**Product**
A motorised arm and leg trainer for people with stroke, paralysis or weak limbs. They use it from a chair or their own wheelchair. It moves the limbs, helps them or resists them.

**Buyer**
- Rehabilitation clinics and care homes, whose own technicians repair it on site with hand tools. Worn drive parts must be quick to reach.

**Training**
- Up to 60 rpm, both directions; legs and arms in turn
- Legs: 13 Nm lasting, 30 Nm peak. Arms: 11 Nm lasting, 16 Nm peak
- Limp leg 15 kg, limp arm 5 kg; up to 400 N on one foot, 150 N on one hand
- Foot circle below 170 mm for stiff knees, above 200 mm for others
- At least three hand positions; calves up to 400 mm round
- Shows left-right balance

**Fitting the user**
- A carer sets hand height (80 mm or more) without tools and secures each foot one-handed
- Base length adapts to the wheelchair by at least 130 mm
- The wheelchair must not roll away during training

**Size and duty**
- At most 700 mm wide; at most 1,000 mm long at floor level when parked
- At most 50 kg, wheeled by one person
- Six hours each working day for ten years (15,000 hours)

**Electrical and safety**
- 230 V, 130 W, protection class II, IP21, IEC 60601-1
- Mates with a standard two-pole IEC C17 lead
- One press, a broken control lead or a power cut ends the drive

**Business**
- 1,500 a year; factory cost at most €1,900
- We assemble, wire and test. We have machining, sheet-metal, welding and coating shops, and suppliers for castings, forgings, mouldings, formed plastics, rubber, textiles, springs, printing, electronics and catalogue parts.

**Design reasoning**

## What the limbs ask of the machine

A foot presses about 153 mm from the midplane, a hand 295 mm out. Those overhangs size the shafts.

- A limp leg on a 110 mm crank, with nothing on the other side, asks 15 × 9.81 × 0.110 = 16.2 Nm at its worst angle. On 75 mm it asks 11 Nm.
- A limp arm on 110 mm asks 5.4 Nm.
- A limp leg leaning 20° puts about 50 N on its calf support. I also allow a 50 N push on the display.

## Layout: a low beam, a sloping column, two separate drives

The leg crank sits 325 mm above the floor. A level sole then passes no lower than 325 − 110 − 73 = 142 mm, above the 123 mm strap reels.

| Choice | Taken | Rejected, and why |
|---|---|---|
| Leg reduction | Two ribbed-belt stages, about 31:1 | One stage on a 20 mm motor pulley needs a wheel of about 690 mm, whose 345 mm radius reaches below the floor. A worm of that ratio hardly turns backwards, so the foot couldn't work against it |
| Arm drive | Own gearmotor in the arm unit | A belt from the leg drive would have to follow a sliding column and a tilting head |
| Hand height | Telescopic tube, gas spring and hand knob | The tube alone saves cost and a wearing part, but lets the arm unit fall |
| Large covers | Vacuum-formed | Injection moulding means five large tools for 1,500 sets a year; the cost aim speaks against it |

## Leg drive

The pulley pairs are 20 to 80 and 30 to 270 mm, which makes about 31:1 at the belts' cords. At 60 rpm the motor turns at about 1,860 rpm. With 90 % belt efficiency, 15 Nm needs 15 / (31 × 0.9) = 0.54 Nm, against the motor's 0.9. The 30 Nm peak needs 1.08 Nm, a short overload. On the large pulley, 30 Nm is 220 N, or 37 N on each of six ribs.

Two 3 mm steel plates, 32 mm apart, carry the drive. Shouldered posts line them up, and their bearing seats are milled in one set-up. The hubs screw on from outside. With a hub off, 9 mm is free between bearing and plate, enough to pass a belt through.

With 400 N at the foot, the nearer 6004 bearing carries 400 × 170 / 34 = 2.0 kN. At a rating of 9.4 kN that gives (9.4 / 2.0)³ = 104 million turns, or 28,900 hours at 60 rpm. The shaft's 14 mm square sees 46 Nm, about 145 MPa across its corners, so it is C45.

Each crank has two pedal holes, at 75 and 110 mm. A spigot takes the shear, so the pedal screw's thread doesn't. The hollow axle bends at 400 × 94 mm = 37.6 Nm, or 103 MPa.

## Arm drive

The housing floor lies 41 mm below the crank axis, so a large pulley won't fit. A 40:1 gearmotor and a 16-to-36-tooth belt make 90:1. That turns 5,400 rpm into 60, and 5.8 Nm into 13 Nm before belt loss; I rate it at 12.7 Nm lasting.

With 150 N at the hand, the grip axle sees 28.7 Nm, 90 MPa beside its tapped hole. The outer 6002 bearing takes 150 × 179.5 / 16 = 1.7 kN. The bent grip tube gives a slanted and an upright hold; the 38 mm sleeve of its socket gives a short level one.

## Holding feet and calves

A ratchet closes in 6° clicks with one hand, and a lever frees it. Taking 400 N at the pad as 40 Nm, the 21 × 8 mm arm sees 179 MPa in S355. The teeth see about 210 MPa and the lever's nose an estimated 530, still to be tested, so wheel and lever are 450 HB plate.

The calf support slides 45 mm. Its 570 mm hook-and-loop band still overlaps on a 450 mm calf. A steel plate under the sole keeps an empty shell hanging heel down.

## Setting hand height, tilt and reach

The column leans 35° and slides 110 mm, which gives 90 mm of height. A star knob clamps it. An 80 N gas spring with 120 mm of stroke carries the arm unit. It stands outside, on the left of the sleeve, because the cable coil needs the room in the tube. Its ends snap on two welded ball posts. A second knob's dog point locks the tilt at −10, 0 or +10°. At full reach, 150 N on the grip nearest the user makes about 40 Nm there, roughly 940 N or 40 MPa shear in the 5.5 mm point.

Reach is 50 mm in five positions. An index plunger sets it, and a hand lever clamps: 120 N × 78 mm on M8 gives about 6 kN. I estimate that this holds 80 Nm of roll, still to be tested; one loaded hand makes 150 × 0.295 = 44 Nm.

## Materials and processes at 1,500 a year

| Pieces | Material | Process and what it asks |
|---|---|---|
| Beam sides, tray, column plates | S235 | Laser, with folds in the tray; welded or bolted |
| Foot shells, arm sides | S355 | Laser and folds in 2.5 mm sheet |
| Drive plates, chassis | S355 | Laser, with folds in the chassis; fits machined, small holes drilled and tapped |
| Shafts, axles | C45 | Turned; squares and keyways milled |
| Leg-drive hubs, register posts, crank sleeves | 11SMnPb30 | Turned from bar |
| 270 mm pulley | A356 | Sand cast with drafted windows, then turned |
| Arm cranks | 6061-T6 | Forged: 24 mm boss, thin arm, drafted sides |
| Hoods, drum and arm covers | ABS V0 | Vacuum-formed; draft and rounded edges |
| Display shells | ABS | Injection-moulded: posts and thin walls justify a tool |
| Sliding blocks, clamp nut | Brass | Turned; runs on steel without seizing |

Motors, belts, bearings, knobs, wheels, strap reels, gas spring, screen and medical power supply are bought. The cost aim favours catalogue units at this volume.

## Power, stopping and cables

A class II supply feeds 24 V through a diode that keeps braking current out of it. A 4.7 ohm resistor on a fan-cooled sink burns that energy. The stop key, a broken core or a power cut clears a hard-wired latch, which drops the motor relay.

Two leads climb the column in a coil that follows its travel. Cable holes pass finished plugs; slit grommets go in afterwards. The tray's rear wall folds into a gutter over the inlet.

## Building and repairing it

The leg drive is built and belted on the bench, then lowered into the beam with 2 mm of play. It is screwed to the left side; three hollow screws take up the play on the right, and the screws through them lock them. Motor, supply and power board follow, then sleeve, right drum cover, hoods, column, gas spring, arm unit, grips and foot shells.

To change a leg belt, the drive stays in the beam and the column on its left plate. The right hood, crank, column plate, drum cover, hub and bearing cup come off.

## Check against the brief

- **Speed and lasting torque:** met by calculation. At 60 rpm the drives can give 15 Nm for legs and 12.7 Nm for arms; the mains rating holds them to the 13 and 11 Nm asked. Full bridges drive them either way, in turn.
- **Peak torque, 30 and 16 Nm:** to be tested with warm motors.
- **Limp limbs:** met by calculation for an arm, 5.4 Nm, and for a leg in the inner hole, 11 Nm. One leg alone in the outer hole briefly asks 16.2 Nm, above the lasting 15 but below the peak; to be tested.
- **400 N and 150 N:** shafts and axles stay below C45's yield, about 305 MPa; the highest bending stress is some 165 MPa, in the arm shaft's 12 mm square (150 N × 216 mm = 32 Nm). It reverses with each turn, so fatigue at the notches must be worked out, and the squares enlarged if they fail; the whole load path is to be tested. Standing firm against a pull toward the user is missed, since the raised arm unit at full reach overhangs the wheels. A level 150 N pull on the highest grip, 1.08 m up, tips it unless its centre of mass lies 150 × 1.08 / (43 × 9.81) = 0.38 m behind the wheels; the leg crank is 0.36 m behind them with the base drawn out, but only 0.21 m with it pushed in. Even at its shortest training setting the T-base must reach further toward the user than it now does drawn out; how far, and whether it clears the wheelchair's front wheels, is to be worked out.
- **Foot circles:** met, 150 and 220 mm, for below 170 and above 200.
- **Hand positions, calf size, balance display:** slanted and upright holds are there, the short level one is to be tested with users; calves met, up to 450 mm for 400 asked; motor encoder and crank sensor give balance, accuracy to be tested.
- **Hand height:** met, 90 mm without tools, where 80 is the least. About 10 kg, or 80 N along the column, would drop on the user's legs when the knob is loosened; the gas spring's 80 N carries it. How evenly it balances is to be tested. Two limp arms add 2 × 5 × 9.81 × cos 35° = 80 N, so they must be off the grips before the knob is loosened. Nothing enforces that yet; a damper or catch for the column is to be worked out.
- **One-handed foot fastening:** to be tested with carers.
- **Base length:** missed for training. The base moves 150 mm, with a key, but at least 130 mm must lie beyond the shortest setting that doesn't tip.
- **Wheelchair held:** two locking strap reels; to be tested.
- **Width:** met, 626 mm over the grips, of 700 allowed.
- **Floor length:** met, about 870 mm over hooks and inlet, under the 1,000 limit; the longer T-base may add 130 mm at most.
- **Mass:** met, 43 kg of at most 50. Wheeling by one person is to be tested.
- **15,000 hours:** leg bearings pass at a constant 400 N, with 28,900; 15,000 would leave 0.49 kN for the belt's pull. Grip bearings reach only about 10,000 hours at a constant 150 N, but far more with a 5 kg arm; to last at 150 N they must sit further apart. Belts, pedal bushes, motors and gearbox to be tested.
- **230 V, 130 W:** to be measured. At 15 Nm and 60 rpm the 24 V side alone draws 5.9 A × 24 V = 142 W, too much for this rating, so at that speed the controller holds lasting torque to the 13 and 11 Nm asked. It then needs about 142 × 13 / 15 = 123 W. With the diode's drop from 25 V and a 90 % supply, that is 123 × 25 / 24 / 0.9 = 142 W at the mains; IEC 60601-1 allows a tenth above the rating, 143 W. So thin a margin calls for a more efficient supply, or a higher rating from the buyer.
- **Class II, IP21, IEC 60601-1:** to be tested.
- **C17 lead:** met by the C18 inlet.
- **Stopping:** designed in, to be tested. There is no holding brake, so a limp limb may sink after a power cut. When the motor relay drops, it must close each motor on a resistor, so that the limb sinks slowly; a value low enough for that, yet without a jerk to a moving leg, is to be found by test.
- **On-site repair:** the leg belts have their access, time to be tested. The arm belt is reached only with both arm cranks, the reach lever and its sleeve, side plates, display, cover, one hub and the shaft off, so a quicker way must be worked out.
- **€1,900:** not costed. Formed covers, laser-cut steel and catalogue units serve it; the gas spring adds to it. Piece prices and shop hours must be added up before release.

One more weak spot: a foot shell can spin right round only while its pedal is high. Lower down, its calf support can meet hood or reel. Trapping there by a running drive must be ruled out, or the support given more room.

The model that follows has neither the longer T-base nor the resistors for the motors, nor a damper or catch for the column. Tipping, the sinking limb, the dropping column and trapping at the calf support hold up its release; so do the mains power until it is measured, the shafts' fatigue until it is worked out and the cost until it is added up.

design.py (build123d, millimetres) builds the pieces and their assembly, and ends with product, the parts list, where each made piece names the folder of its shop programs. Its other words: bodies: what moves as one, the first standing still; joins: how the copies of a body hold; joints: a tree, each at 0 in the pose drawn; stops: copies that meet at the end of a range; couples: gears, screws, belts and cables; springs: their two ends; cables: drawn only; order: each copy with the way it comes from, and how far; show: about six seconds of the product at work; yearly: how many are made in a year; spec: the ratings, loads, sizes and flows of such a product; drives: what moves each axis; tools: tool points with their payload; tolerances: datums, sizes and fits that matter, by piece. Part 1 of 5:

FILE: design.py
"""Motorised arm and leg rehabilitation trainer.

Most pieces are drawn in side view: X and Y lie in the plane of the machine, Z runs across it, to the user's right.
"""

import functools
import math

from build123d import *


SIDES = (1, -1)  # the user's right, then left
PITCH = {3: 0.5, 4: 0.7, 5: 0.8, 6: 1, 8: 1.25, 10: 1.5, 12: 1.75}  # ISO 261 coarse
CLEAR = {3: 3.4, 4: 4.5, 5: 5.5, 6: 6.6, 8: 9, 10: 11, 12: 13.5}  # ISO 273 medium
CLINCH = {5: (6.4, 8.7, 2), 6: (8.7, 11, 4)}  # self-clinching nuts: hole, body, height
HEAVY_WASHER = (8.4, 23, 4)  # DIN 6340 M8
WASHER = {5: (5.3, 10, 1), 6: (6.4, 12, 1.6), 8: (8.4, 16, 1.6), 10: (10.5, 20, 2)}  # ISO 7089
B6004, B6003, B6002, B6001 = (20, 42, 12, 27), (17, 35, 10, 22.8), (15, 32, 9, 20.4), (12, 28, 8, 17.1)  # ISO 15: bore, outside, width, inner ring
PLATE = 3
LEAD_IN = 0.5
END_PLAY = 0.1
PRESS, PIN_PRESS, PILOT_PLAY = 0.04, 0.02, 0.03

# T-base
WHEEL_D, WHEEL_W, WHEEL_Z, WHEEL_RECESS = 75, 22, 200, 5
AXLE_X, AXLE_H = -208, WHEEL_D / 2
BAR_D, BAR_WALL, BAR_HALF = 35, 2, 196
PLUG_FLANGE, PLUG_L = 3, 12
SPINDLE_L = 18.5
TUBE_WALL, TUBE_R = 2, 4
EXT_W, EXT_H, EXT_START, EXT_END, EXT_TRAVEL = 60, 30, 12, 195, 150
REEL_Z, POST_D, POST_FOOT, POST_TOP, POST_THREAD, REEL_SEAT = 140, 20, 18, 57, 18, 72
REEL_W, REEL_NOSE, REEL_TAIL, REEL_H, REEL_LUG, REEL_SEAM, REEL_CHEEK = 76, -100, -23, 50, 10, 7, 4
HOOK_D, HOOK_START, HOOK_HEADING = 8, (-367, 62), 12
HOOK_PATH = [(38, 170, 12), (14, 42, 16), (18, -8, 16), (54, 160, 21), (30, 0, 0)]  # straight, then bend and its radius

# Beam
GUIDE_W, GUIDE_H, BEAM_X = 65, 35, -100
BEAM_FOOT, BEAM_Z = AXLE_H - GUIDE_H / 2, GUIDE_W / 2
BEAM_TOP = [(-103, 58, 3), (125, 147, 900), (346, 176, 70), (428, 150, 55)]
BULKHEAD_FOOT, BULKHEAD_L, BULKHEAD_ANGLE = 42, 79, 55
PAD_X, PAD_L, PAD_W, PAD_T, CLAMP_Z = 15, 36, 62, 8, 22.5
TRAY_FRONT, TRAY_REAR, TRAY_HALF, TRAY_WING, TRAY_RIM, TRAY_WALL, TRAY_R = 200, 432, 204, 224, 48, 110, 3
ROOF_L, ROOF_ANGLE, ROOF_UPSTAND, ROOF_DRAIN, DRAINS, DRAIN_D = 26, 100, 43, (24, 15), [(216, 0), (400, 0)], 8
TRAY_TOP = BEAM_FOOT + PLATE
FOOT_D, FEET = 25, [(409, s * 207) for s in SIDES]
INLET_H, INLET_CUT = 72, (27.5, 47.5)  # IEC 60320 C18 module
INLET_PLATE, INLET_PLATE_T, INLET_WAY, INLET_SCREW_Z = (62, 68), 2, (36, 56), 25  # the way in the tray passes the boot
INLET_DEPTH, BOOT_FROM, BOOT_TO, BOOT_NECK, BOOT_WALL, BOOT_STRETCH, MAINS_D = 26, 8, 35, 5, 2, 1.06, 6
MOUNTS, MOUNT_D, MOUNT_SPIGOT = [(228, 60), (378, 42), (378, 102)], 30, 28
ADJUSTER_THREAD, ADJUSTER_HEAD, ADJUSTER_PLAY = (20, 1.5), (22, 5), 2  # size and pitch; flats and height
CABLE_HOLE, GROMMET = (250, 84), (25, 21)  # hole and bore: the largest plug, 23 across its latch, passes before the slit grommet goes in
MAINS_HOLE, MAINS_GROMMET, MAINS_PLUG = (378, 72), (20, 16), (15, 9, 24)  # the plug passes the bare hole
SUPPLY, SUPPLY_SIZE, SUPPLY_HOLES, RECTIFIER = (360, -136), (86, 130, 43), [(x, y) for x in (-35, 35) for y in (-57, 57)], (335, -54)
SUPPLY_SOCKET, SOCKET_DEPTH, SUPPLY_TERMINALS = 44, 10, [(-30, -38), (-30, -50)]  # mouth of the mains socket; plus and minus
COOLER, FAN, FAN_HOLES, SINK = (394, 100), (50, 15), [(x, y) for x in (-20, 20) for y in (-20, 20)], (60, 35)  # width and height
RESISTOR_H, RESISTOR_FLANGE, RESISTOR_HOLES = 24, 3.5, [(x, y) for x in (-18.5, 18.5) for y in (-17.5, 17.5)]
VENT_W, VENT_PITCH, GRILLE, VENT_X, VENT_Y, VENT_COUNT = 6, 9.5, (20, 36, 40, 36, 20), (232, 280), 80, 8
POWER_AT, POWER_SIZE, POWER_POST = (260, -125), (96, 140), 10
POWER_HOLES = [(x, y) for x in (-43, 43) for y in (-65, 65)]
POWER_PLUGS = {"supply": (37, -29), "leg motor": (-22, 56), "arm motor": (20, 56), "resistor": (37, -47), "cooler": (-8, -62), "display": (-38, -27), "index": (-38, -46)}
BOARD_T = 1.6

# Floor hoods
HOOD_WALL, HOOD_GAP, HOOD_EDGE, HOOD_DRAFT = 2.2, 36.5, 14, 3  # draft on the upright walls
HOOD_FRONT, HOOD_REAR, HOOD_END = 197.5, 434.5, (219, 236)  # at the rim of the tray; the end face stands further out at the rear
HOOD_INNER = [(58, 30), (310, 181, 66), (157, 70)]  # heights and radii of front and rear; the crown
HOOD_OUTER = [(56, 30), (286, 164, 66), (131, 70)]
HOOD_SCREW_Z, HOOD_SCREW_H, HOOD_SLOT = 135, 38, 6

# Leg drive, from the crank axis
LEG_H, LEG_ANGLE, LEG_RADII = 325, 8, (75, 110)
DRUM_R, DRUM_HALF, DRUM_WALL, DRUM_EDGE, DRUM_DRAFT, DRUM_SEAM = 153, 22.5, 2, 4, 3, 0.6
DRUM_SUNK, DRUM_BOSS = 2, (72, 24.6)  # the covers end this far under the top of the beam; the boss over the bearing cup
RIM_FROM, RIM_TO, RIM_HALF, RIM_GAP, RIM_LAP, RIM_R, RIM_T = 155, 248, 13, 14, (-18, 15), 149.8, 2  # the band that shows between the covers
DRUM_FACE = DRUM_HALF - 0.3  # the column plates seat on their nuts, clear of the plastic
DRUM_TAIL = [(112, 94), (384, -163, 0), (414, -191, 40), (414, -260), (216, -260), (-60, -136)]
DRUM_NOSE, NOSE_DROP = [(-66, 187, 8), (-129, 156, 22), (-132, 60), (0, 60), (-20, 121)], 1.2
DISC_D, DISC_H, DISC_HOLE = 101, 27, 31
DIMPLE_R, DIMPLE_COUNT, DIMPLE_D, DIMPLE_H = 131, 16, 7, 0.6
DRUM_SCREWS, DRUM_NOTCH = [(205, -28), (160, -165)], (94, 24, 16)  # cable way: angle, width, depth
CARRIER_Z, CARRIER_R, CARRIER_FOOT = 16, 146, TRAY_TOP + 0.5 - LEG_H  # stood on the tray, the drive takes its screws
CARRIER_TAIL = [(100, 94), (390, -180, 20), (390, CARRIER_FOOT, 8), (212, CARRIER_FOOT, 8), (206, -245, 15), (-60, -126)]
CARRIER_NOSE = [(-72, 176, 8), (-122, 152, 16), (-124, 60), (-20, 100)]
CARRIER_WINDOWS = [(112, 58, 44), (112, 148, 44), (112, 238, 44), (130, -32, 64)]  # radius, angle, size
SPACERS, SPACER_D, FOOT_SPACER_D = [(-96, 142), (252, -72), (128, -186)], 14, 22
REGISTERS, REGISTER_D, FOOT_SPIGOT, SPIGOT_L = [(-109, 112), (274, -96)], 8, 16, 2.8
RING_R, RING_HOLE, RING_BOLT_R, RING_BOLTS, RING_SLOT = 93, 104, 70, [13 + 90 * k for k in range(4)], 16
COLLAR_D, COLLAR_SHANK = 18, 12
HUB_FACE, HUB_FLANGE, HUB_SPIGOT, HUB_END, HUB_SCREW_R = 11, 80, 60, 24.5, 34.5  # a belt passes between a bearing and the seat of its hub or cup
CUP_FLANGE, CUP_SPIGOT, CUP_END, CUP_SCREW_R = 65, 46, 22, 27
COUNTER, MOTOR, IDLER = (215, -130), (320, -250), (187, -62)
CRANK_PULLEY_D, PINION_D, COUNTER_PULLEY_D, MOTOR_PULLEY_D = 270, 30, 80, 20  # about 31:1 on the cords of the belts
RIB_PITCH, RIB_DEPTH, RIB_TIP, RIB_ANGLE, BELT_T = 2.34, 2.1, 0.5, 40, 2.5  # ISO 9982 PJ
CRANK_BELT_Z, CRANK_RIBS, MOTOR_BELT_Z, MOTOR_RIBS = 3, 6, -9.9, 4
PULLEY_RIM, PULLEY_WEB, PULLEY_HUB_D, PULLEY_HUB = 16, 6, 44, -9
PULLEY_HOLES, PULLEY_HOLE_R, PULLEY_HOLE_D = 6, 68, 44
PINION_END, COUNTER_SEAT, COUNTER_WEB, COUNTER_RIM, COUNTER_RECESS = -4.8, 14, 5, 10.2, 66
MOTOR_D, MOTOR_L, MOTOR_SHAFT, MOTOR_PILOT, MOTOR_SCREW_R, MOTOR_SLOT, MOTOR_HOLE = 80, 135, 10, 25, 32.5, 9, 90
MOTOR_HUB_END, MOTOR_FLAT = 5, 0.5
IDLER_WAY, IDLER_TRAVEL, IDLER_SHOULDER, IDLER_WINDOW = 216, (-12, 16), 16, 12
ROLLER_D, ROLLER_W = 50, 15  # the least that a PJ belt takes on its back
TRUNK_CLIP, TRUNK_CLIPS = (12, 7), [(202, -40, 108), (134, -5, 88), (134, 35, 125), (134, 74, 158)]  # passage; radius, angle and heading
INDEX_CLIP, INDEX_CLIPS = (3.6, 3.2), [(255, -45, 115), (146, -12, 115)]
INDEX_R, INDEX_ANGLE, SENSOR_PITCH, SENSOR_T = 105, 13, 20, 7
KEY_W, LEG_KEY, LEG_KEY_Z = 6, 18, 1
KEYWAYS = {4: (2.5, 1.8), 6: (3.5, 2.8)}  # DIN 6885: depth in shaft and hub
LEG_SQUARE, LEG_CRANK_Z, LEG_CRANK_T, LEG_CRANK_BOSS, LEG_CRANK_TIP, SHAFT_THREAD = 14, 38.5, 15, 36, 26, 20
SQUARE_PLAY, SQUARE_LEAD, SQUARE_LEAD_ANGLE = 0.05, 0.6, 30
LEG_CRANK_TAIL, PINCH_X, PINCH_SEAT, PINCH_SPOT, PINCH_SLIT = (-23, 13), -16, 12, 11, 1.5
SLEEVE_NECK, SLEEVE_D = 26, 32

# Foot shells, from the pedal axis: X toward the toes, Y away from the sole
SHELL_ANGLE, SHELL_T, SHELL_Z, SOLE = 45, 2.5, 88, -67
HEEL_X, HEEL_R, TOE_IN, TOE_OUT, TOE_Z = -70, 65, 157, 112, 232
WALL_TOP = [(126, -2, 8), (63, 14, 1), (62.5, -6, 2), (51, -6, 2), (50, 18, 1), (-46, 53, 14), (HEEL_X, 47)]
RIM_HEEL, RIM_TOE, SOLE_HOLES = -30, -50, [(-42, 116), (62, 106)]
WEIGHT_X, WEIGHT_Z, WEIGHT_T = (-70, 66), (95, 195), 6  # the plate under the sole that keeps an empty shell standing
SOLE_GRIP, SOLE_GRIP_T = [(58, 97, 2), (147, 97, 2), (106, 224, 2), (58, 221, 2)], 0.8
DOUBLER = [(-66, 30, 10), (-54, 3, 3), (-26, -6, 10), (-18, -22, 10), (36, -22, 3), (36, 22, 3), (-46, 52, 14), (-66, 47, 8)]
PEDAL_D, PEDAL_COLLAR, PEDAL_HUB_D, PEDAL_BORE, PEDAL_BUSH, PEDAL_DISC = 16, 5.5, 28, 18, (24, 12), (37, 5.5)
PEDAL_SPIGOT, PEDAL_FILLET, PEDAL_HOLE = (14, 4), 0.5, 8.5
PEDAL_HUB_Z, PEDAL_END = LEG_CRANK_Z + LEG_CRANK_T + PEDAL_COLLAR + 1, SHELL_Z + SHELL_T + PLATE
BLOCK_W, BLOCK_END, BLOCK_TOP, BLOCK_SCREWS = 16, 52, 37, [(-18, 27), (23, 12)]
BLOCK = [(-26, 19, 3), (16, 19, 6), (16, -3, 3), (BLOCK_END, -3), (BLOCK_END, BLOCK_TOP), (18, BLOCK_TOP, 4), (11, 33, 8), (-26, 33, 3)]
HOLDER_Y, HOLDER_Z, HOLDER_RANGE = 14, SHELL_Z - BLOCK_W / 2, (-24, 66)  # the pad closes to 56 over the sole
HOLDER_PIN, HOLDER_HUB_D, HOLDER_HUB_L, HOLDER_X = 10, 15, 35, 64
# The drive's peak, 400 N at the pad, is 40 N m on the holder: 180 MPa in its arm, 210 on a tooth's flank and 530 in the lever's nose
RATCHET_X, RATCHET_T, RATCHET_R, RATCHET_STOP_R = 53, 8, 19.5, 12.5
RATCHET_PITCH, RATCHET_DEPTH, RATCHET_RAMP, CHISEL = 6, 1.3, 42, 45  # a click moves the pad 10 mm
ARCH_LEAN, ARCH_L, ARCH_R, ARCH_SWEEP, ARCH_W, ARCH_T = 17, 84, 64, 44, 21, 8
ARCH_ROOT, ARCH_CRANK, ARCH_TAIL = (63, 85), (28, 46), 5  # the root passes the lever's nose
INSTEP_HALF, INSTEP_HEEL, INSTEP_TOE, INSTEP_T = 50, 42, 47, 14
LEVER_AT, LEVER_T, LEVER_EYE, LEVER_SLOT, LEVER_SLOT_END, LEVER_SWING = (42, 33), 5, 3.2, 5.3, 2, 9
LEVER_HEEL, LEVER_UNDER, LEVER_TOP, LEVER_CREST, LEVER_NOSE, LEVER_TAIL = -24, -4, 5.5, 10, (10, 19.5), (-41, 10, 16)  # the tail's end, lower and upper edge
SPRING_X, SPRING_D, SPRING_L, SPRING_FREE, SPRING_WIRE = 22, 5.6, 13, 19, 0.7  # 15 N, which is 7 N at the tip

# Calf supports, from their hinge
CALF_AT, CALF_ANGLE, CALF_SWING, CALF_STOP_R, CALF_STOP_D = (-51, 37), 118, 40, 17, 6
ROD_T, ROD_W, ROD_L, ROD_HEAD, ROD_Z, ROD_JOGGLE = 6, 20, 175, (23, 30), 68, (32, 25)
CALF_PIN, CALF_HEAD, CALF_PLAY, CALF_BOSS = 10, (20, 3), 0.3, (26, 2)
CUFF_ROD, CUFF_ROD_W, CUFF_ROD_T, CUFF_PIN_X, CUFF_KNOB_X, CUFF_RANGE = (82, 240), 26, 8, 100, 130, (-10, 35)
CUFF_X, CUFF_W, CUFF_T, CUFF_R, CUFF_ARC, CUFF_FOAM, BAND_T, BAND_R = 213, 62, 2, 62, 60, 10, 1.5, 9
BAND_GAP, BAND_TAIL, BAND_CORNER = 0.1, 34, 12

# Column, from the mouth of its sleeve
MOUTH, LEAN, COLUMN_RANGE = (-165, 698), 35, (-43, 67)
SLEEVE_W, SLEEVE_R, SLEEVE_L, SLEEVE_MITRE = 45, 5, 268, 30
COLUMN_BOLTS, COLUMN_PIN = [(-11, -225), (11, -259)], (-12, -249)
COLUMN_BUSH, COLUMN_THREAD = 14, 14
COLUMN_PLATE = [(-26, -345), (-26, -206, 10), (-21, -190, 2), (23.5, -235, 2), (13.5, -410), (-79, -400)]
INNER_W, INNER_FOOT, HEAD_Y, INNER_TOP = 40, -167, 192, 14
COLUMN_STOP_Y, SLOT_W = -85, 6.2
SADDLE_Y, SADDLE_L, SADDLE_W, SADDLE_T, SADDLE_TOP = -41, 46, 24, 4, 43
STAR_D, STAR_LOBES, COLUMN_STUD, TILT_STUD = 60, 7, 25, 20
HEAD_D, HEAD_HALF, TRUNNION_D, TRUNNION_PLAY, TRUNNION_SCREW_R = 44, 40, 30, 0.1, 8
TILT, TILT_STOP_R, TILT_STOP_ANGLE, TILT_KNOB_Z, TILT_KNOB_ANGLE = 10, 18.5, 0, 27.5, -147
LUG_T, LUG_BORE, LUG_SEAT, LUG_NOSE, LUG_HEEL, LUG_FOOT = 15, 45, 57, 9, 64, [(10, -85, 3), (10, -66, 10), (-9, -35)]
SECTOR_T, SECTOR_R, SECTOR_Z, SECTOR_X, SECTOR_TAIL, SECTOR_SCREWS = 15, 44, 21.5, (55, 125), 8, (62, 75)
DOG, SECTOR_HOLE = (5.5, 5), (5.7, 4, 118)  # ISO 4028 dog point M8; its hole, with the drill's point
COLUMN_CABLE = 34
LIFT_X, LIFT_Z, LIFT_FOOT, LIFT_HEAD = -13, 31, -105, 130  # the gas spring's axis, on the left, and its two balls
LIFT_BALL, LIFT_CROWN = 8, 3.5  # the ball has a flat crown

# Arm unit, from its crank axis
ARM_ANGLE, PIVOT, REACH = -9, (106, -13), 50
ARM_FLOOR, ARM_NOSE_R, ARM_TOP, ARM_TAIL = -41, 61, 68, 267
COVER_HALF, COVER_STEP, COVER_BOSS_R, COVER_WALL, COVER_EDGE, COVER_DRAFT = 58, 1.5, 33, 2.2, 5, 1.5
COVER_BODY = [(ARM_TAIL, ARM_FLOOR), (192, ARM_TOP, 24), (30, ARM_TOP, 60), (-20, 45), (-30, ARM_FLOOR)]
COVER_SLOT, COVER_CABLE = 26, (150, -16)
LEAD_SLOT, LEAD_D = (18, 8), 4.5  # the plugs of the display lead, 14 x 4.5, pass through
COUPLING_AT, COUPLING = (150, 19), (26, 12, 10)
ARM_SIDE_Z, ARM_SIDE_T, ARM_SIDE_SCREWS = 61.5, 2.5, [(56, -2), (185, 12)]
ARM_SIDE = [(-56, ARM_FLOOR, 2), (269, ARM_FLOOR, 1.5), (218, 11, 300), (154, 58), (103, 58), (127, 20, 4), (43, 10, 400), (-56, -10, 3)]
EAR_Z, EAR_BEND, EAR_R, DISPLAY_AT = 50.5, 25, 12, (167, 107)
CRADLE_FLOOR, CRADLE_Z, CRADLE_FROM, CRADLE_TO, CRADLE_WINDOW = -40, 40.5, -38, 192, (88, 21)
SLIDE_AT, SLIDE_W, SLIDE_L, SLIDE_PLAY, SLIDE_HEAD, SLIDE_NUT = (72, -20), 14, 20, 0.04, (26, 3), (14, 6.5)
CLAMP_AT, CLAMP_BAR, CLAMP_BORE, CLAMP_PAD, CLAMP_NUT_T, CLAMP_SLEEVE = (168, -20), (12, 16), 8.4, (24, 9), 4.5, (20, 66)  # pad: face and spigot's length
CLAMP_STUD, CLAMP_LEVER, CLAMP_SWING = 120, 78, 90  # 120 N on the lever clamp with 6 kN, which holds 80 N m of roll or yaw
CHASSIS_FLOOR, CHASSIS_Z, CHASSIS_FROM, CHASSIS_TO = -36.5, 47, -52, 54
PLUNGER_X, PLUNGER_NUT, INDEX_HOLES = -25, 8, 5
ARM_HUB_FLANGE, ARM_HUB_SPIGOT, ARM_HUB_FACE, ARM_HUB_T, ARM_HUB_SCREW_R = 59, 41, 43, 4, 25
GEAR_AT, GEAR_W, GEAR_SCREW, GEAR_SLOT, GEAR_SHAFT, GEAR_KEY_W, GEAR_MOTOR_END = (58, 36), 50, 16, 4, 12, 4, 182
GEAR_PLAY, GEAR_SOCKET = 0.2, (12, 8, 20)  # the free top of the brace gives this much to its screws
BRACE_FROM, BRACE_WEB, BRACE_TO, BRACE_GUARD, BRACE_FORK = -40, -17, 85, (12, 61, 33), 17  # guard: lower and upper edge, length
TOOTH_PITCH, ARM_TEETH, GEAR_TEETH, GEAR_RATIO, ARM_BELT_Z, ARM_BELT_W = 5, 36, 16, 40, -24, 20  # HTD 5M, 90:1 in all
ARM_SEAT, ARM_KEY, ARM_SQUARE, ARM_THREAD = 20, 20, 12, 27
ARM_RADIUS, ARM_CRANK_ANGLE, ARM_CRANK_Z, ARM_CRANK_OUT = 110, -123, 80, 104
ARM_BOSS_D, ARM_TIP_D, ARM_TIP_Z, ARM_PARTING, ARM_RECESS_Z = 32, 28, 88, 94, 96
EXTRACTOR, EXTRACTOR_L, CAP_L, CRANK_WASHER, ARM_MOUTH = (22, 1), 6, 3, (8.4, 20, 4), 14  # ISO 6695 thread for a cycle crank puller
GRIP_TILTS, HAND_Z = (-12, -24), 295
GRIP_RING, GRIP_HEAD, GRIP_THREAD, GRIP_CLIP = (20, 7), (20, 3), 13, (33.7, 1.3)  # groove to DIN 472 32
ADAPTER_D, ADAPTER_NOSE, ADAPTER_DISC, ADAPTER_END, ADAPTER_NECK, CATCH_Z = 60, (42, 107), (114, 138), 160, 34, 148
CATCH_RECESS, NECK_SCREW_Z = (20, 20, 141), 153  # size, floor and place
GRIP_TUBE_D, GRIP_D, GRIP_START = 18, 30, 140
SOCKET_D, SOCKET_END, SOCKET_PLAY = 17.5, 198, 0.04  # the adapter runs on as a sleeve, as thick as the foam
GRIP_PATH = [(61, -52, 22), (54, 136, 22), (60, 15, 120), (28, 0, 0)]  # straight, then bend and its radius

# Display, from its hinge and then from the middle of its face
DISPLAY_TILT, DISPLAY_RANGE, DISPLAY_STOP_R, DISPLAY_STOP_ANGLE, DISPLAY_STOP_D = -17, (-25, 20), 11.5, 225, 5
DISC_SPRING, DISC_SPRING_H = (6.2, 12.5, 0.7), 0.8  # DIN 2093 A, pressed down from 1.0
CASE_W, CASE_H, CASE_R, CASE_WALL, CASE_SPLIT, CASE_DEPTH, CASE_TAPER = 214, 162, 5, 2.2, 8, 26, 20
CASE_AT = (-25, 15 + CASE_H / 2)
WINDOW, WINDOW_Y, SCREEN = (164, 92), 10.5, (174, 104, 4.5)
KEY_Y, STOP_KEY, KEYS = -61, (-78, 18), [(31, 26), (71, 26)]  # place and size
LAMPS, MICROPHONE = [(-6.5, -69), (6.5, -69)], (76, 71)
CASE_SCREWS = [(x, y) for x in (-98, 98) for y in (-56, 56)]
PANEL_AT, PANEL_SIZE, PANEL_DEPTH = (0, -46), (184, 54), 9.5
PANEL_HOLES = [(-60, -20), (-60, -3), (11, -3), (51, -3)]
PANEL_PLUGS = {"trunk": (-16, -8), "screen": (-48, 16), "microphone": (76, 16)}
CASE_SPRUE = (0, -19)
BRACKET_T, BRACKET_R, BRACKET_FOOT, BRACKET_TOP, BRACKET_PLACES = 2.5, 16, 50, 104, [(x, y) for x in (-28, 28) for y in (-36, -2)]


# ---------------------------------------------------------------- sketching aids

def sin(angle):
    return math.sin(math.radians(angle))


def cos(angle):
    return math.cos(math.radians(angle))


def tan(angle):
    return math.tan(math.radians(angle))


def polar(radius, angle, centre=(0, 0)):
    return centre[0] + radius * cos(angle), centre[1] + radius * sin(angle)


def bearing_to(a, b):
    return math.degrees(math.atan2(b[1] - a[1], b[0] - a[0]))


def outline(points, plane=Plane.XY):
    """A closed outline. A third number rounds that corner, or chamfers it if negative."""
    corners = []
    for before, here, after in zip([points[-1], *points], points, [*points[1:], points[0]]):
        p, size = Vector(*here[:2]), here[2] if len(here) > 2 else 0
        back, on = (Vector(*before[:2]) - p).normalized(), (Vector(*after[:2]) - p).normalized()
        half = back.get_angle(on) / 2
        reach = size / tan(half) if size > 0 else -size
        crown = p + (back + on).normalized() * (size / sin(half) - size) if size > 0 else None
        corners.append((p + back * reach, crown, p + on * reach))
    with BuildSketch(plane) as sketch:
        with BuildLine():
            for (start, crown, end), following in zip(corners, [*corners[1:], corners[0]]):
                if crown is not None:
                    ThreePointArc(start, crown, end)
                elif start != end:
                    Line(start, end)
                Line(end, following[0])
        make_face()
    return sketch.sketch


def inset(points, amount):
    """The corners of an outline, moved inward."""
    turn = math.copysign(1, sum(a[0] * b[1] - a[1] * b[0] for a, b in zip(points, [*points[1:], points[0]])))
    moved = []
    for before, here, after in zip([points[-1], *points], points, [*points[1:], points[0]]):
        a, b = bearing_to(before, here), bearing_to(here, after)
        swing = (b - a + 180) % 360 - 180
        radius = here[2] - amount * turn * math.copysign(1, swing) if len(here) > 2 and here[2] else 0
        moved.append((*polar(amount * turn / cos(swing / 2), a + swing / 2 + 90, here), max(radius, 0)))
    return moved


def turned(profile):
    """Adds the body of revolution of a profile of (radius, z)."""
    revolve(outline(profile, Plane.XZ), Axis.Z)


def ring(bore, outside, start, end, edge=0):
    turned([(bore / 2, start, -edge), (outside / 2, start, -edge), (outside / 2, end, -edge), (bore / 2, end, -edge)] if bore else [(0, start), (outside / 2, start, -edge), (outside / 2, end, -edge), (0, end)])


def through(places, diameter, plane=Plane.XY):
    with Locations(plane), Locations(*places):
        Hole(diameter / 2, 400)


def blind(place, diameter, depth, point=140):
    """A drilled hole with its point, down the -Z of a place."""
    revolve(outline([(0, 0), (diameter / 2, 0), (diameter / 2, -depth), (0, -depth - diameter / 2 / tan(point / 2))], Plane.XZ).moved(place), Axis.Z.located(place), mode=Mode.SUBTRACT)


def tapped(place, thread, depth):
    """A blind thread, drilled three pitches deeper."""
    blind(place, core(thread), depth + 3 * PITCH[thread])
    with Locations(place):
        Hole(thread / 2, depth)


def reamed(place, diameter, depth):
    """A blind hole for a pin, drilled smaller and deeper."""
    blind(place, round(diameter - 0.2, 1), depth + 0.3)
    with Locations(place):
        Hole(diameter / 2, depth)


def core(thread):
    return round(thread - PITCH[thread] + 0.01, 1)


def countersunk(place, thread):
    """For an ISO 10642 head, down the -Z of a place."""
    with Locations(place):
        CounterSinkHole(CLEAR[thread] / 2, 1.12 * thread, counter_sink_angle=90)


def slot(a, b, width, plane=Plane.XY):
    with BuildSketch(plane) as sketch:
        with Locations(((a[0] + b[0]) / 2, (a[1] + b[1]) / 2)):
            SlotCenterToCenter(math.dist(a, b), width, rotation=bearing_to(a, b))
    return sketch.sketch


def arc_slot(centre, radius, start, sweep, width, plane=Plane.XY):
    with BuildSketch(plane) as sketch:
        with BuildLine(mode=Mode.PRIVATE) as path:
            CenterArc(centre, radius, start, sweep)
        SlotArc(path.edges()[0], width)
    return sketch.sketch


def lead_slot(plane, more=0):
    """The oblong hole for the display lead, or an outline that much larger all round."""
    half = (LEAD_SLOT[0] - LEAD_SLOT[1]) / 2
    return slot((-half, 0), (half, 0), LEAD_SLOT[1] + 2 * more, plane)


def floor_plane(height):
    """Level in side view: its X is X, its Y runs to the left."""
    return Plane((0, height, 0), (1, 0, 0), (0, 1, 0))


def cut(sketch, reach=30):
    extrude(sketch, reach, both=True, mode=Mode.SUBTRACT)


def bend(plane, a, b, angle, thickness, radius):
    """Adds a bend to the edge from a to b of a sheet that lies on a plane, left of that edge.

    Gives the plane of the next flat: its X runs back from b to a, its Y leads away from the bend.
    """
    a, b, up = plane.from_local_coords((*a, 0)), plane.from_local_coords((*b, 0)), plane.z_dir
    across = (a - b).normalized()
    axis = Axis(a + up * (thickness + radius), across) if angle > 0 else Axis(a - up * radius, -across)
    revolve(Face(Wire.make_polygon([a, b, b + up * thickness, a + up * thickness])), axis, abs(angle))
    return Plane((b - axis.position).rotate(Axis((0, 0, 0), axis.direction), abs(angle)) + axis.position, across, up.rotate(Axis((0, 0, 0), axis.direction), abs(angle)))


def strip(plane, width, thickness, steps):
    """Adds a strip that leaves a plane's X axis along Y: each step is a flat, then a bend and its inner radius."""
    for length, angle, radius in steps:
        if length:
            extrude(outline([(0, 0), (width, 0), (width, length), (0, length)], plane), thickness)
        if angle:
            plane = bend(plane, (width, length), (0, length), angle, thickness, radius)
    return plane


def rod_path(start, heading, steps):
    """The centre line of a bent rod in the XY plane: each step is a straight, then a bend and its radius."""
    with BuildLine() as path:
        for length, angle, radius in steps:
            end = polar(length, heading, start)
            Line(start, end)
            if angle:
                side = math.copysign(90, angle)
                centre = polar(radius, heading + side, end)
                start = polar(radius, heading - side + angle, centre)
                ThreePointArc(end, polar(radius, heading - side + angle / 2, centre), start)
                heading += angle
    return path.wire()


def swept(path, outside, bore=0):
    with BuildSketch(Plane(path @ 0, z_dir=path % 0)) as section:
        Circle(outside / 2)
        if bore:
            Circle(bore / 2, mode=Mode.SUBTRACT)
    sweep(section.sketch, path)


def box_section(width, height, radius, plane):
    with BuildSketch(plane) as sketch:
        RectangleRounded(width, height, radius)
        RectangleRounded(width - 2 * TUBE_WALL, height - 2 * TUBE_WALL, radius - TUBE_WALL, mode=Mode.SUBTRACT)
    return sketch.sketch


def ribs(diameter, middle, count):
    """The grooves of a ribbed pulley, toward +Z."""
    top, tip = RIB_TIP / 2 + RIB_DEPTH * tan(RIB_ANGLE / 2), RIB_TIP / 2
    return [(diameter / 2 - deep, z + off) for z in rib_places(middle, count) for deep, off in ((0, -top), (RIB_DEPTH, -tip), (RIB_DEPTH, tip), (0, top))]


def rib_places(middle, count):
    return [middle + (k - (count - 1) / 2) * RIB_PITCH for k in range(count)]


def other_hand(part):
    with BuildPart() as mirrored:
        add(part)
        mirror(about=Plane.XY, mode=Mode.REPLACE)
    return mirrored.part


# ---------------------------------------------------------------- frames, all in side view

SIDE = Rot(90, 0, 0)
LEG = SIDE * Pos(0, LEG_H)
LEG_CRANKS = {s: LEG * Rot(0, 0, LEG_ANGLE + 90 - 90 * s) for s in SIDES}
SHELLS = {s: LEG * Pos(*polar(s * LEG_RADII[0], LEG_ANGLE)) * Rot(0, 0, SHELL_ANGLE) for s in SIDES}
CALVES = {s: SHELLS[s] * Pos(*CALF_AT) * Rot(0, 0, CALF_ANGLE) for s in SIDES}
HOLDERS = {s: SHELLS[s] * Pos(0, HOLDER_Y, s * HOLDER_Z) * Rot(0, -90 * s, 0) for s in SIDES}  # X outward, Z along the sole
COLUMN = SIDE * Pos(*MOUTH) * Rot(0, 0, LEAN)
CORNER = COLUMN * Pos(0, SADDLE_Y) * Rot(0, 45, 0)  # Z out of the sleeve's right rear corner
HEAD = COLUMN * Pos(0, HEAD_Y)
ARM = HEAD * Rot(0, 0, ARM_ANGLE - LEAN) * Pos(-PIVOT[0], -PIVOT[1])
ARM_CRANKS = {s: ARM * Rot(0, 0, ARM_CRANK_ANGLE + 90 - 90 * s) for s in SIDES}
GRIPS = {s: ARM * Pos(*polar(s * ARM_RADIUS, ARM_CRANK_ANGLE)) * Rot(0, 0, tilt - ARM_ANGLE) for s, tilt in zip(SIDES, GRIP_TILTS)}
DISPLAY = ARM * Pos(*DISPLAY_AT) * Rot(0, 0, DISPLAY_TILT - ARM_ANGLE)
CASE = DISPLAY * Pos(*CASE_AT) * Rot(0, -90, 0)  # X to the user's right, Z toward the user
DOWN, UP = Rot(90, 0, 0), Rot(-90, 0, 0)  # turn a piece's Z down or up in side view
FLIP = Rot(180, 0, 0)


def outward(side, z, at=(0, 0)):
    """A place on one side, with Z pointing away from the middle."""
    return Pos(*at, side * z) * Rot(90 - 90 * side, 0, 0)


def inward(side, z, at=(0, 0)):
    return outward(side, z, at) * FLIP


def lying(side, z, thickness):
    """The place of a flat plate whose inner face is z from the middle."""
    return Pos(0, 0, z if side > 0 else -z - thickness)


def from_leg(point):
    return point[0], point[1] - LEG_H


# ---------------------------------------------------------------- T-base and beam

def make_crossbar():
    with BuildPart() as part:
        ring(BAR_D - 2 * BAR_WALL, BAR_D, -BAR_HALF, BAR_HALF)
        through([(0, s * REEL_Z) for s in SIDES], POST_D + 0.25, Plane.XZ)
    return part.part


def make_axle_plug():
    seat = BAR_D / 2 - BAR_WALL - 0.15
    with BuildPart() as part:
        turned([(4, -PLUG_L), (seat, -PLUG_L, -1), (seat, 0), (BAR_D / 2, 0), (BAR_D / 2, PLUG_FLANGE, -LEAD_IN), (4, PLUG_FLANGE)])
    return part.part


def make_reel_post():
    with BuildPart() as part:
        ring(0, POST_D, POST_FOOT - POST_TOP, 0, 1)
        tapped(Pos(), 10, POST_THREAD)
    return part.part


def make_reel_spacer():
    with BuildPart() as part:
        ring(CLEAR[10], POST_D, POST_TOP - REEL_SEAT, 0)
    return part.part


EXT_SLOT = (PAD_X - AXLE_X, PAD_X - AXLE_X + EXT_TRAVEL)


def make_extension_tube():
    with BuildPart() as part:
        extrude(box_section(EXT_H, EXT_W, TUBE_R, Plane.YZ.offset(EXT_START)), EXT_END - AXLE_X - EXT_START)
        through([(0, 0)], BAR_D)
        cut(slot((EXT_SLOT[0], 0), (EXT_SLOT[1], 0), SLOT_W, Plane.XZ.offset(-EXT_H / 2)), 5)
    return part.part


def make_hook():
    with BuildPart() as part:
        swept(rod_path((0, 0), 0, HOOK_PATH), HOOK_D)
    return part.part


PAD_THREADS = [(CLAMP_Z, 8), (0, 6), (-CLAMP_Z, 8)]  # the clamp screws bear next to the tube's side walls


def make_guide_tube():
    top = Plane.XZ.offset(-GUIDE_H / 2)
    with BuildPart() as part:
        extrude(box_section(GUIDE_H, GUIDE_W, TUBE_R, Plane.YZ.offset(BEAM_X)), TRAY_FRONT - BEAM_X)
        for z, thread in PAD_THREADS:
            with Locations(top), Locations((PAD_X, z)):
                Hole(CLEAR[thread] / 2, 5)
    return part.part


def make_clamp_pad():
    with BuildPart() as part:
        with BuildSketch():
            RectangleRounded(PAD_L, PAD_W, 4)
        extrude(amount=PAD_T)
        for z, thread in PAD_THREADS:
            through([(0, z)], thread)
    return part.part


def make_beam_side():
    rear = TRAY_REAR - PLATE
    notch = [(TRAY_FRONT - 0.3, BEAM_FOOT), (TRAY_FRONT - 0.3, TRAY_RIM + 0.5), (TRAY_FRONT + PLATE + 0.3, TRAY_RIM + 0.5), (TRAY_FRONT + PLATE + 0.3, TRAY_TOP, -4)]
    with BuildPart() as part:
        extrude(outline([(BEAM_X + 3, BEAM_FOOT, 2), *notch, (rear, TRAY_TOP, -4), *BEAM_TOP[::-1]]), PLATE)
        through([(MOTOR[0], MOTOR[1] + LEG_H)], MOTOR_HOLE)
        through(MOUNTS, MOUNT_SPIGOT + 0.3)
        through([CABLE_HOLE], GROMMET[0])
        through([MAINS_HOLE], MAINS_GROMMET[0])
    return part.part


def boss(bore, face):
    with BuildPart() as part:
        turned([(bore / 2, face), (MOUNT_D / 2, face, -1), (MOUNT_D / 2, BEAM_Z), (MOUNT_SPIGOT / 2, BEAM_Z), (MOUNT_SPIGOT / 2, BEAM_Z + PLATE, -LEAD_IN), (bore / 2, BEAM_Z + PLATE)])
    return part.part


def make_mount_boss():
    """The leg drive is drawn against these three, on the left."""
    return boss(CLEAR[12], CARRIER_Z + PLATE)


def make_threaded_boss():
    """These three, on the right, stand back so that the drive goes in freely."""
    return boss(ADJUSTER_THREAD[0], CARRIER_Z + PLATE + ADJUSTER_PLAY)


ADJUSTER_SEAT = BEAM_Z + PLATE + 1.5
ADJUSTER_END, ADJUSTER_RELIEF = ADJUSTER_SEAT + ADJUSTER_HEAD[1], (17.7, ADJUSTER_SEAT - 3)


def make_mount_adjuster():
    """A hollow screw that is run in until it touches the carrier; the mount screw through it locks it."""
    bore, crest, (relief, runout) = CLEAR[12] / 2, ADJUSTER_THREAD[0] / 2, ADJUSTER_RELIEF
    with BuildPart() as part:
        turned([(bore, CARRIER_Z + PLATE), (crest, CARRIER_Z + PLATE, -1), (crest, runout), (relief / 2, runout), (relief / 2, ADJUSTER_SEAT), (bore, ADJUSTER_SEAT)])
        hexagon(ADJUSTER_HEAD[0], ADJUSTER_SEAT, ADJUSTER_END)
        through([(0, 0)], 2 * bore)
    return part.part


def make_bulkhead():
    with BuildPart() as part:
        extrude(outline([(0, 0, 1), (BULKHEAD_L, 0, 1), (BULKHEAD_L, GUIDE_W, 1), (0, GUIDE_W, 1)]), PLATE)
    return part.part


def moved(point, by):
    return point[0] + by[0], point[1] + by[1]


TRAY_NUTS = {6: FEET, 5: [RECTIFIER]}
FAN_SCREWS = [moved(COOLER, hole) for hole in FAN_HOLES]
POWER_POSTS = [moved(POWER_AT, hole) for hole in POWER_HOLES]
SUPPLY_SCREWS = [moved(SUPPLY, hole) for hole in SUPPLY_HOLES]


def make_tray():
    """Drawn from above, on its underside. The top of its rear wall is folded into a gutter over the mains inlet, which drains to both sides of it, and is welded tight to both beam sides."""
    front, rear, width = TRAY_FRONT + TRAY_R + PLATE, TRAY_REAR - TRAY_R - PLATE, 2 * TRAY_HALF
    rim, wall, inlet, screw = (h - TRAY_TOP - TRAY_R for h in (TRAY_RIM, TRAY_WALL, INLET_H, HOOD_SCREW_H))
    cheek = BEAM_Z + PLATE
    edge = [(front, TRAY_HALF, 0), (front + 10, TRAY_HALF, 0), (rear - 4, TRAY_WING, 10), (rear - 4, TRAY_HALF, 2), (rear, TRAY_HALF, 0)]
    with BuildPart() as part:
        extrude(outline([(x, -y, r) for x, y, r in edge] + edge[::-1]), PLATE)
        for thread, places in TRAY_NUTS.items():
            through(places, CLINCH[thread][0])
        through(POWER_POSTS, 4.2)
        through(FAN_SCREWS + SUPPLY_SCREWS, CLEAR[4])
        through(DRAINS, DRAIN_D)
        for k, length in enumerate(GRILLE):
            y = COOLER[1] + (k - len(GRILLE) // 2) * VENT_PITCH
            cut(slot((COOLER[0] - length / 2, y), (COOLER[0] + length / 2, y), VENT_W))
        for y in (s * (VENT_Y + 1.25 * k * VENT_PITCH) for s in SIDES for k in range(VENT_COUNT)):
            cut(slot((VENT_X[0], y), (VENT_X[1], y), VENT_W))
        flange = bend(Plane.XY, (front, TRAY_HALF), (front, -TRAY_HALF), 90, PLATE, TRAY_R)
        extrude(outline([(0, 0), (width, 0), (width, rim, 5), (0, rim, 5)], flange), PLATE)
        flange = bend(Plane.XY, (rear, -TRAY_HALF), (rear, TRAY_HALF), 90, PLATE, TRAY_R)
        extrude(outline([(0, 0), (width, 0), (width, rim, 5), (TRAY_HALF + cheek, rim, 2), (TRAY_HALF + cheek, wall), (TRAY_HALF - cheek, wall), (TRAY_HALF - cheek, rim, 2), (0, rim, 5)], flange), PLATE)
        with BuildSketch(flange):
            with Locations((TRAY_HALF, inlet)):
                RectangleRounded(*INLET_WAY, 3)
            with Locations(*((TRAY_HALF + s * INLET_SCREW_Z, inlet) for s in SIDES)):
                Circle(2)
        extrude(amount=PLATE, mode=Mode.SUBTRACT)
        through([(TRAY_HALF + s * HOOD_SCREW_Z, screw) for s in SIDES], CLINCH[5][0], flange)
        span = 2 * BEAM_Z - 0.4
        roof = bend(flange, (TRAY_HALF + span / 2, wall), (TRAY_HALF - span / 2, wall), ROOF_ANGLE, PLATE, TRAY_R)
        strip(roof, span, PLATE, [(ROOF_L, -ROOF_ANGLE, TRAY_R), (ROOF_UPSTAND, 0, 0)])
        with Locations(roof.offset(PLATE)), Locations(*((span / 2 + s * ROOF_DRAIN[0], ROOF_DRAIN[1]) for s in SIDES)):
            Hole(DRAIN_D / 2 - 1, PLATE)
    return part.part


def make_inlet_plate():
    """Inlet, boot and lead are wired and tested on it at the bench; it is screwed on from behind."""
    with BuildPart() as part:
        with BuildSketch():
            RectangleRounded(*INLET_PLATE, 4)
            RectangleRounded(*INLET_CUT, 1, mode=Mode.SUBTRACT)
        extrude(amount=INLET_PLATE_T)
        through([(s * INLET_SCREW_Z, 0) for s in SIDES], CLEAR[4])
    return part.part


def hood_wall(end, height):
    """Where the outside of the front (1) or rear (-1) wall is."""
    return (HOOD_FRONT if end > 0 else HOOD_REAR) + end * (height - TRAY_RIM) * tan(HOOD_DRAFT)


@functools.cache
def hood_body(wall=0):
    """The right hood as a solid, or the room inside it, running on past both open sides."""
    def section(corners, z):
        (front, crown, rear), low = corners, BEAM_FOOT - 30
        points = [(hood_wall(1, low), low), (hood_wall(1, front[0]), *front), crown, (hood_wall(-1, rear[0]), *rear), (hood_wall(-1, low), low)]
        return outline(inset(points, wall), Plane.XY.offset(z))

    skew = math.degrees(math.atan2(HOOD_END[1] - HOOD_END[0], HOOD_REAR - HOOD_FRONT))
    end = Plane((HOOD_FRONT, BEAM_FOOT, HOOD_END[0]), z_dir=(-sin(skew), tan(HOOD_DRAFT), cos(skew))).offset(-wall)
    with BuildPart() as part:
        loft([section(HOOD_INNER, HOOD_GAP - 16), section(HOOD_OUTER, HOOD_END[1] + 8)], ruled=True)
        split(bisect_by=end, keep=Keep.BOTTOM)
        rim = part.faces().filter_by(GeomType.PLANE).sort_by(Axis.Z)[-1].edges()
        fillet(rim.sort_by(Axis.Y)[1:], HOOD_EDGE - wall)
    return part.part


@functools.cache
def make_right_hood():
    with BuildPart() as part:
        add(hood_body())
        split(bisect_by=Plane.XY.offset(HOOD_GAP))
        split(bisect_by=Plane.ZX.offset(BEAM_FOOT))
        add(hood_body(HOOD_WALL), mode=Mode.SUBTRACT)
        cut(slot((0, HOOD_SCREW_Z), (HOOD_SCREW_H, HOOD_SCREW_Z), HOOD_SLOT, Plane.YZ), 500)
    return part.part


def make_left_hood():
    return other_hand(make_right_hood())


# ---------------------------------------------------------------- leg drive

RING_PLACES = [polar(RING_BOLT_R, a) for a in RING_BOLTS]
HUB_SCREWS = [polar(HUB_SCREW_R, 45 + 90 * k) for k in range(4)]
CUP_HOLES = [polar(CUP_SCREW_R, 120 * k) for k in range(3)]
CUP_SCREWS = [moved(COUNTER, hole) for hole in CUP_HOLES]
BELT_LINE = bearing_to(COUNTER, MOTOR)
MOTOR_SCREWS = [polar(MOTOR_SCREW_R, BELT_LINE + 45 + 90 * k, MOTOR) for k in range(4)]
IDLER_SLOT = [polar(end, IDLER_WAY, IDLER) for end in IDLER_TRAVEL]
SENSOR_AT = polar(INDEX_R, INDEX_ANGLE)
SENSOR_SCREWS = [polar(INDEX_R + s * SENSOR_PITCH / 2, INDEX_ANGLE) for s in SIDES]
CARRIER_OUT = CARRIER_Z + PLATE
HUB_SEAT = HUB_FACE + B6004[2]
CUP_SEAT = HUB_FACE + B6001[2]


def carrier(side):
    """One of the two plates that carry the leg drive; its outer face lies up on the right, down on the left. Seats and register holes are milled in one set-up."""
    with BuildPart() as part:
        with BuildSketch():
            Circle(CARRIER_R)
            add(outline(CARRIER_TAIL))
            add(outline(CARRIER_NOSE))
        extrude(amount=PLATE)
        for radius, angle, size in CARRIER_WINDOWS:
            through([polar(radius, angle)], size)
        through([(0, 0)], HUB_SPIGOT)
        through([COUNTER], CUP_SPIGOT)
        through(REGISTERS, REGISTER_D)
        through(HUB_SCREWS + CUP_SCREWS, 4)
        through(RING_PLACES, COLLAR_SHANK + 0.2)
        through([from_leg(p) for p in MOUNTS], CLEAR[12] if side > 0 else FOOT_SPIGOT + 0.3)
        through([from_leg(CABLE_HOLE)], GROMMET[0])
        through(DRUM_SCREWS, 3)
        cut(slot(*IDLER_SLOT, CLEAR[5]))
        for place in SPACERS:
            countersunk(Pos(*place, PLATE) if side > 0 else Pos(*place) * FLIP, 4)
        if side > 0:
            through([MOTOR], MOTOR_D)
            cut(slot(from_leg(MAINS_HOLE), from_leg((TRAY_REAR, MAINS_HOLE[1])), MAINS_GROMMET[0]))  # the mains lead is laid in from behind
            through(SENSOR_SCREWS, 3)
        else:
            for place, width in [(MOTOR, MOTOR_PILOT + 0.5), *((p, CLEAR[5]) for p in MOTOR_SCREWS)]:
                cut(slot(polar(-MOTOR_SLOT / 2, BELT_LINE, place), polar(MOTOR_SLOT / 2, BELT_LINE, place), width))
    return part.part


def make_right_carrier():
    return carrier(1)


def make_left_carrier():
    return carrier(-1)


def make_carrier_spacer():
    with BuildPart() as part:
        ring(0, SPACER_D, -CARRIER_Z, CARRIER_Z, LEAD_IN)
        for s in SIDES:
            tapped(outward(s, CARRIER_Z), 4, 10)
    return part.part


def make_register_post():
    """Its two spigots set the carriers, and so the bearings, in line."""
    half = [(SPACER_D / 2, CARRIER_Z, -LEAD_IN), ((REGISTER_D - PIN_PRESS) / 2, CARRIER_Z), ((REGISTER_D - PIN_PRESS) / 2, CARRIER_Z + SPIGOT_L, -LEAD_IN), (0, CARRIER_Z + SPIGOT_L)]
    with BuildPart() as part:
        turned([(r, -z, *edge) for r, z, *edge in half[::-1]] + half)
    return part.part


def make_foot_spacer():
    """Its spigot keeps it in the left carrier until the mount screws arrive."""
    end = -CARRIER_Z - SPIGOT_L
    with BuildPart() as part:
        turned([(6, end), (FOOT_SPIGOT / 2, end, -LEAD_IN), (FOOT_SPIGOT / 2, -CARRIER_Z), (FOOT_SPACER_D / 2, -CARRIER_Z, -LEAD_IN), (FOOT_SPACER_D / 2, CARRIER_Z, -LEAD_IN), (6, CARRIER_Z)])
    return part.part


def flanged_housing(bearing_size, spigot, flange, end, lip, screws):
    """It is screwed on from outside, and drawn off its bearing to change a belt."""
    bore, seat, pilot = bearing_size[1] / 2, HUB_FACE + bearing_size[2] + END_PLAY, (spigot - PILOT_PLAY) / 2
    with BuildPart() as part:
        turned([(bore, HUB_FACE, -LEAD_IN), (pilot, HUB_FACE, -LEAD_IN), (pilot, CARRIER_OUT), (flange / 2, CARRIER_OUT), (flange / 2, end, -0.3), (bore - lip, end), (bore - lip, seat), (bore, seat)])
        for place in screws:
            countersunk(Pos(*place, end), 4)
    return part.part


def make_crank_hub():
    return flanged_housing(B6004, HUB_SPIGOT, HUB_FLANGE, HUB_END, 3, HUB_SCREWS)

def make_bearing_cup():
    return flanged_housing(B6001, CUP_SPIGOT, CUP_FLANGE, CUP_END, 2, CUP_HOLES)


def square_ends(flats, start, end):
    """Mills a square on each end of a shaft, with a lead on each flat."""
    tip = flats / 2 - SQUARE_LEAD
    lead = outline([(tip, end), (tip + 2, end), (tip + 2, end - 2 / tan(SQUARE_LEAD_ANGLE))], Plane.XZ)
    for s in SIDES:
        with BuildSketch(Plane(outward(s, start))) as waste:
            Circle(flats)
            Rectangle(flats, flats, mode=Mode.SUBTRACT)
        extrude(waste.sketch, end - start, mode=Mode.SUBTRACT)
        for angle in range(0, 360, 90):
            cut(lead.moved(outward(s, 0) * Rot(0, 0, angle)))


def keyway(diameter, middle, length, width=KEY_W):
    """DIN 6885 form A, on the +X side of a shaft."""
    extrude(slot((0, middle - (length - width) / 2), (0, middle + (length - width) / 2), width, Plane.YZ.offset(diameter / 2 - KEYWAYS[width][0])), width, mode=Mode.SUBTRACT)


def hub_keyway(bore, width=KEY_W):
    top = bore / 2 + KEYWAYS[width][1]
    cut(outline([(0, -width / 2), (top, -width / 2), (top, width / 2), (0, width / 2)]))


LEG_SHAFT_END, LEG_SQUARE_Z = LEG_CRANK_Z + LEG_CRANK_T - 1, LEG_CRANK_Z - 1


def make_leg_shaft():
    seat, corner = B6004[0] / 2, B6004[0] / 2 - 0.75
    with BuildPart() as part:
        turned([(0, -LEG_SHAFT_END), (corner, -LEG_SHAFT_END, -LEAD_IN), (corner, -LEG_SQUARE_Z), (seat, -LEG_SQUARE_Z, -LEAD_IN), (seat, -HUB_FACE), (SLEEVE_NECK / 2, -HUB_FACE),
                (SLEEVE_NECK / 2, PULLEY_HUB), (seat, PULLEY_HUB), (seat, LEG_SQUARE_Z, -LEAD_IN), (corner, LEG_SQUARE_Z), (corner, LEG_SHAFT_END, -LEAD_IN), (0, LEG_SHAFT_END)])
        square_ends(LEG_SQUARE - SQUARE_PLAY, LEG_SQUARE_Z, LEG_SHAFT_END)
        keyway(B6004[0], LEG_KEY_Z, LEG_KEY)
        for s in SIDES:
            tapped(outward(s, LEG_SHAFT_END), 8, SHAFT_THREAD)
    return part.part


PULLEY_FACES = (CRANK_BELT_Z - PULLEY_RIM / 2, CRANK_BELT_Z + PULLEY_RIM / 2)
PULLEY_WEB_FACES = (CRANK_BELT_Z - PULLEY_WEB / 2, CRANK_BELT_Z + PULLEY_WEB / 2)
PULLEY_RIM_R = CRANK_PULLEY_D / 2 - 9


def pulley_web(face, web):
    """The cast profile on one side, from the rim's face in to the hub's."""
    return [(PULLEY_RIM_R, face[0]), (PULLEY_RIM_R - 1, web, 3), (PULLEY_HUB_D / 2 + 1, web, 3), (PULLEY_HUB_D / 2, face[1])]


def pulley_windows():
    for k in range(PULLEY_HOLES):
        for s in SIDES:
            with Locations(Pos(*polar(PULLEY_HOLE_R, 30 + 360 / PULLEY_HOLES * k), CRANK_BELT_Z) * outward(s, 0)):
                Cone(PULLEY_HOLE_D / 2, PULLEY_HOLE_D / 2 + 0.6, 10, align=(Align.CENTER, Align.CENTER, Align.MIN), mode=Mode.SUBTRACT)


def make_crank_pulley():
    bore, rim = B6004[0] / 2 + 0.01, CRANK_PULLEY_D / 2
    with BuildPart() as part:
        turned([(bore, PULLEY_HUB, -LEAD_IN), *pulley_web((PULLEY_FACES[0], PULLEY_HUB), PULLEY_WEB_FACES[0])[::-1], (rim, PULLEY_FACES[0]), *ribs(CRANK_PULLEY_D, CRANK_BELT_Z, CRANK_RIBS), (rim, PULLEY_FACES[1]),
                *pulley_web((PULLEY_FACES[1], HUB_FACE - 1), PULLEY_WEB_FACES[1]), (SLEEVE_NECK / 2 + 0.5, HUB_FACE - 1), (SLEEVE_NECK / 2 + 0.5, HUB_FACE), (bore, HUB_FACE)])
        pulley_windows()
        hub_keyway(2 * bore)
        with Locations((INDEX_R, 0, PULLEY_WEB_FACES[1])):
            Hole(3.05, 2)
    return part.part


def make_countershaft():
    end, seat, rim = B6001[0] / 2, (COUNTER_SEAT + PRESS) / 2, PINION_D / 2
    with BuildPart() as part:
        turned([(0, -CUP_SEAT), (end, -CUP_SEAT, -LEAD_IN), (end, -HUB_FACE), (seat, -HUB_FACE, -0.3), (seat, PINION_END), (rim, PINION_END), *ribs(PINION_D, CRANK_BELT_Z, CRANK_RIBS),
                (rim, HUB_FACE - 0.5), (8, HUB_FACE - 0.5), (8, HUB_FACE), (end, HUB_FACE), (end, CUP_SEAT, -LEAD_IN), (0, CUP_SEAT)])
    return part.part


def make_counter_pulley():
    rim, back, web = COUNTER_PULLEY_D / 2, PINION_END - COUNTER_RIM, PINION_END - COUNTER_WEB
    with BuildPart() as part:
        turned([(COUNTER_SEAT / 2, web), (COUNTER_RECESS / 2, web, 1), (COUNTER_RECESS / 2, back), (rim, back), *ribs(COUNTER_PULLEY_D, MOTOR_BELT_Z, MOTOR_RIBS), (rim, PINION_END), (COUNTER_SEAT / 2, PINION_END, -LEAD_IN)])
    return part.part


def make_motor_pulley():
    rim, back = MOTOR_PULLEY_D / 2, PINION_END - COUNTER_RIM
    with BuildPart() as part:
        turned([(MOTOR_SHAFT / 2, back, -LEAD_IN), (rim, back), *ribs(MOTOR_PULLEY_D, MOTOR_BELT_Z, MOTOR_RIBS), (rim, MOTOR_HUB_END, -LEAD_IN), (MOTOR_SHAFT / 2, MOTOR_HUB_END)])
        with Locations(Plane.YZ.offset(rim)):
            Hole(2, rim)
    return part.part


IDLER_FACES = (CRANK_BELT_Z - B6001[2], CRANK_BELT_Z + B6001[2])
IDLER_CLIP = (IDLER_FACES[1] + END_PLAY, IDLER_FACES[1] + END_PLAY + 1.25)  # DIN 6799 groove 10


def make_idler_stud():
    """It is pushed along its slots to tension the crank belt, and clamped from outside the covers."""
    seat = B6001[0] / 2
    with BuildPart() as part:
        turned([(0, -CARRIER_Z), (IDLER_SHOULDER / 2, -CARRIER_Z, -LEAD_IN), (IDLER_SHOULDER / 2, IDLER_FACES[0]), (seat, IDLER_FACES[0]), (seat, IDLER_CLIP[0]), (5, IDLER_CLIP[0]),
                (5, IDLER_CLIP[1]), (seat, IDLER_CLIP[1]), (seat, CARRIER_Z, -LEAD_IN), (0, CARRIER_Z)])
        for s in SIDES:
            tapped(outward(s, CARRIER_Z), 5, 9)
    return part.part


def make_idler_roller():
    with BuildPart() as part:
        ring(B6001[1] - PIN_PRESS, ROLLER_D, -ROLLER_W / 2, ROLLER_W / 2, 0.3)
    return part.part


def drafted(sketch, start, end, edge):
    """A solid of a sketch at the seam, with draft and a rounded top edge."""
    with BuildPart() as part:
        extrude(sketch.moved(Pos(0, 0, start)), end - start, taper=DRUM_DRAFT)
        fillet(part.edges().group_by(Axis.Z)[-1], edge)
    return part.part
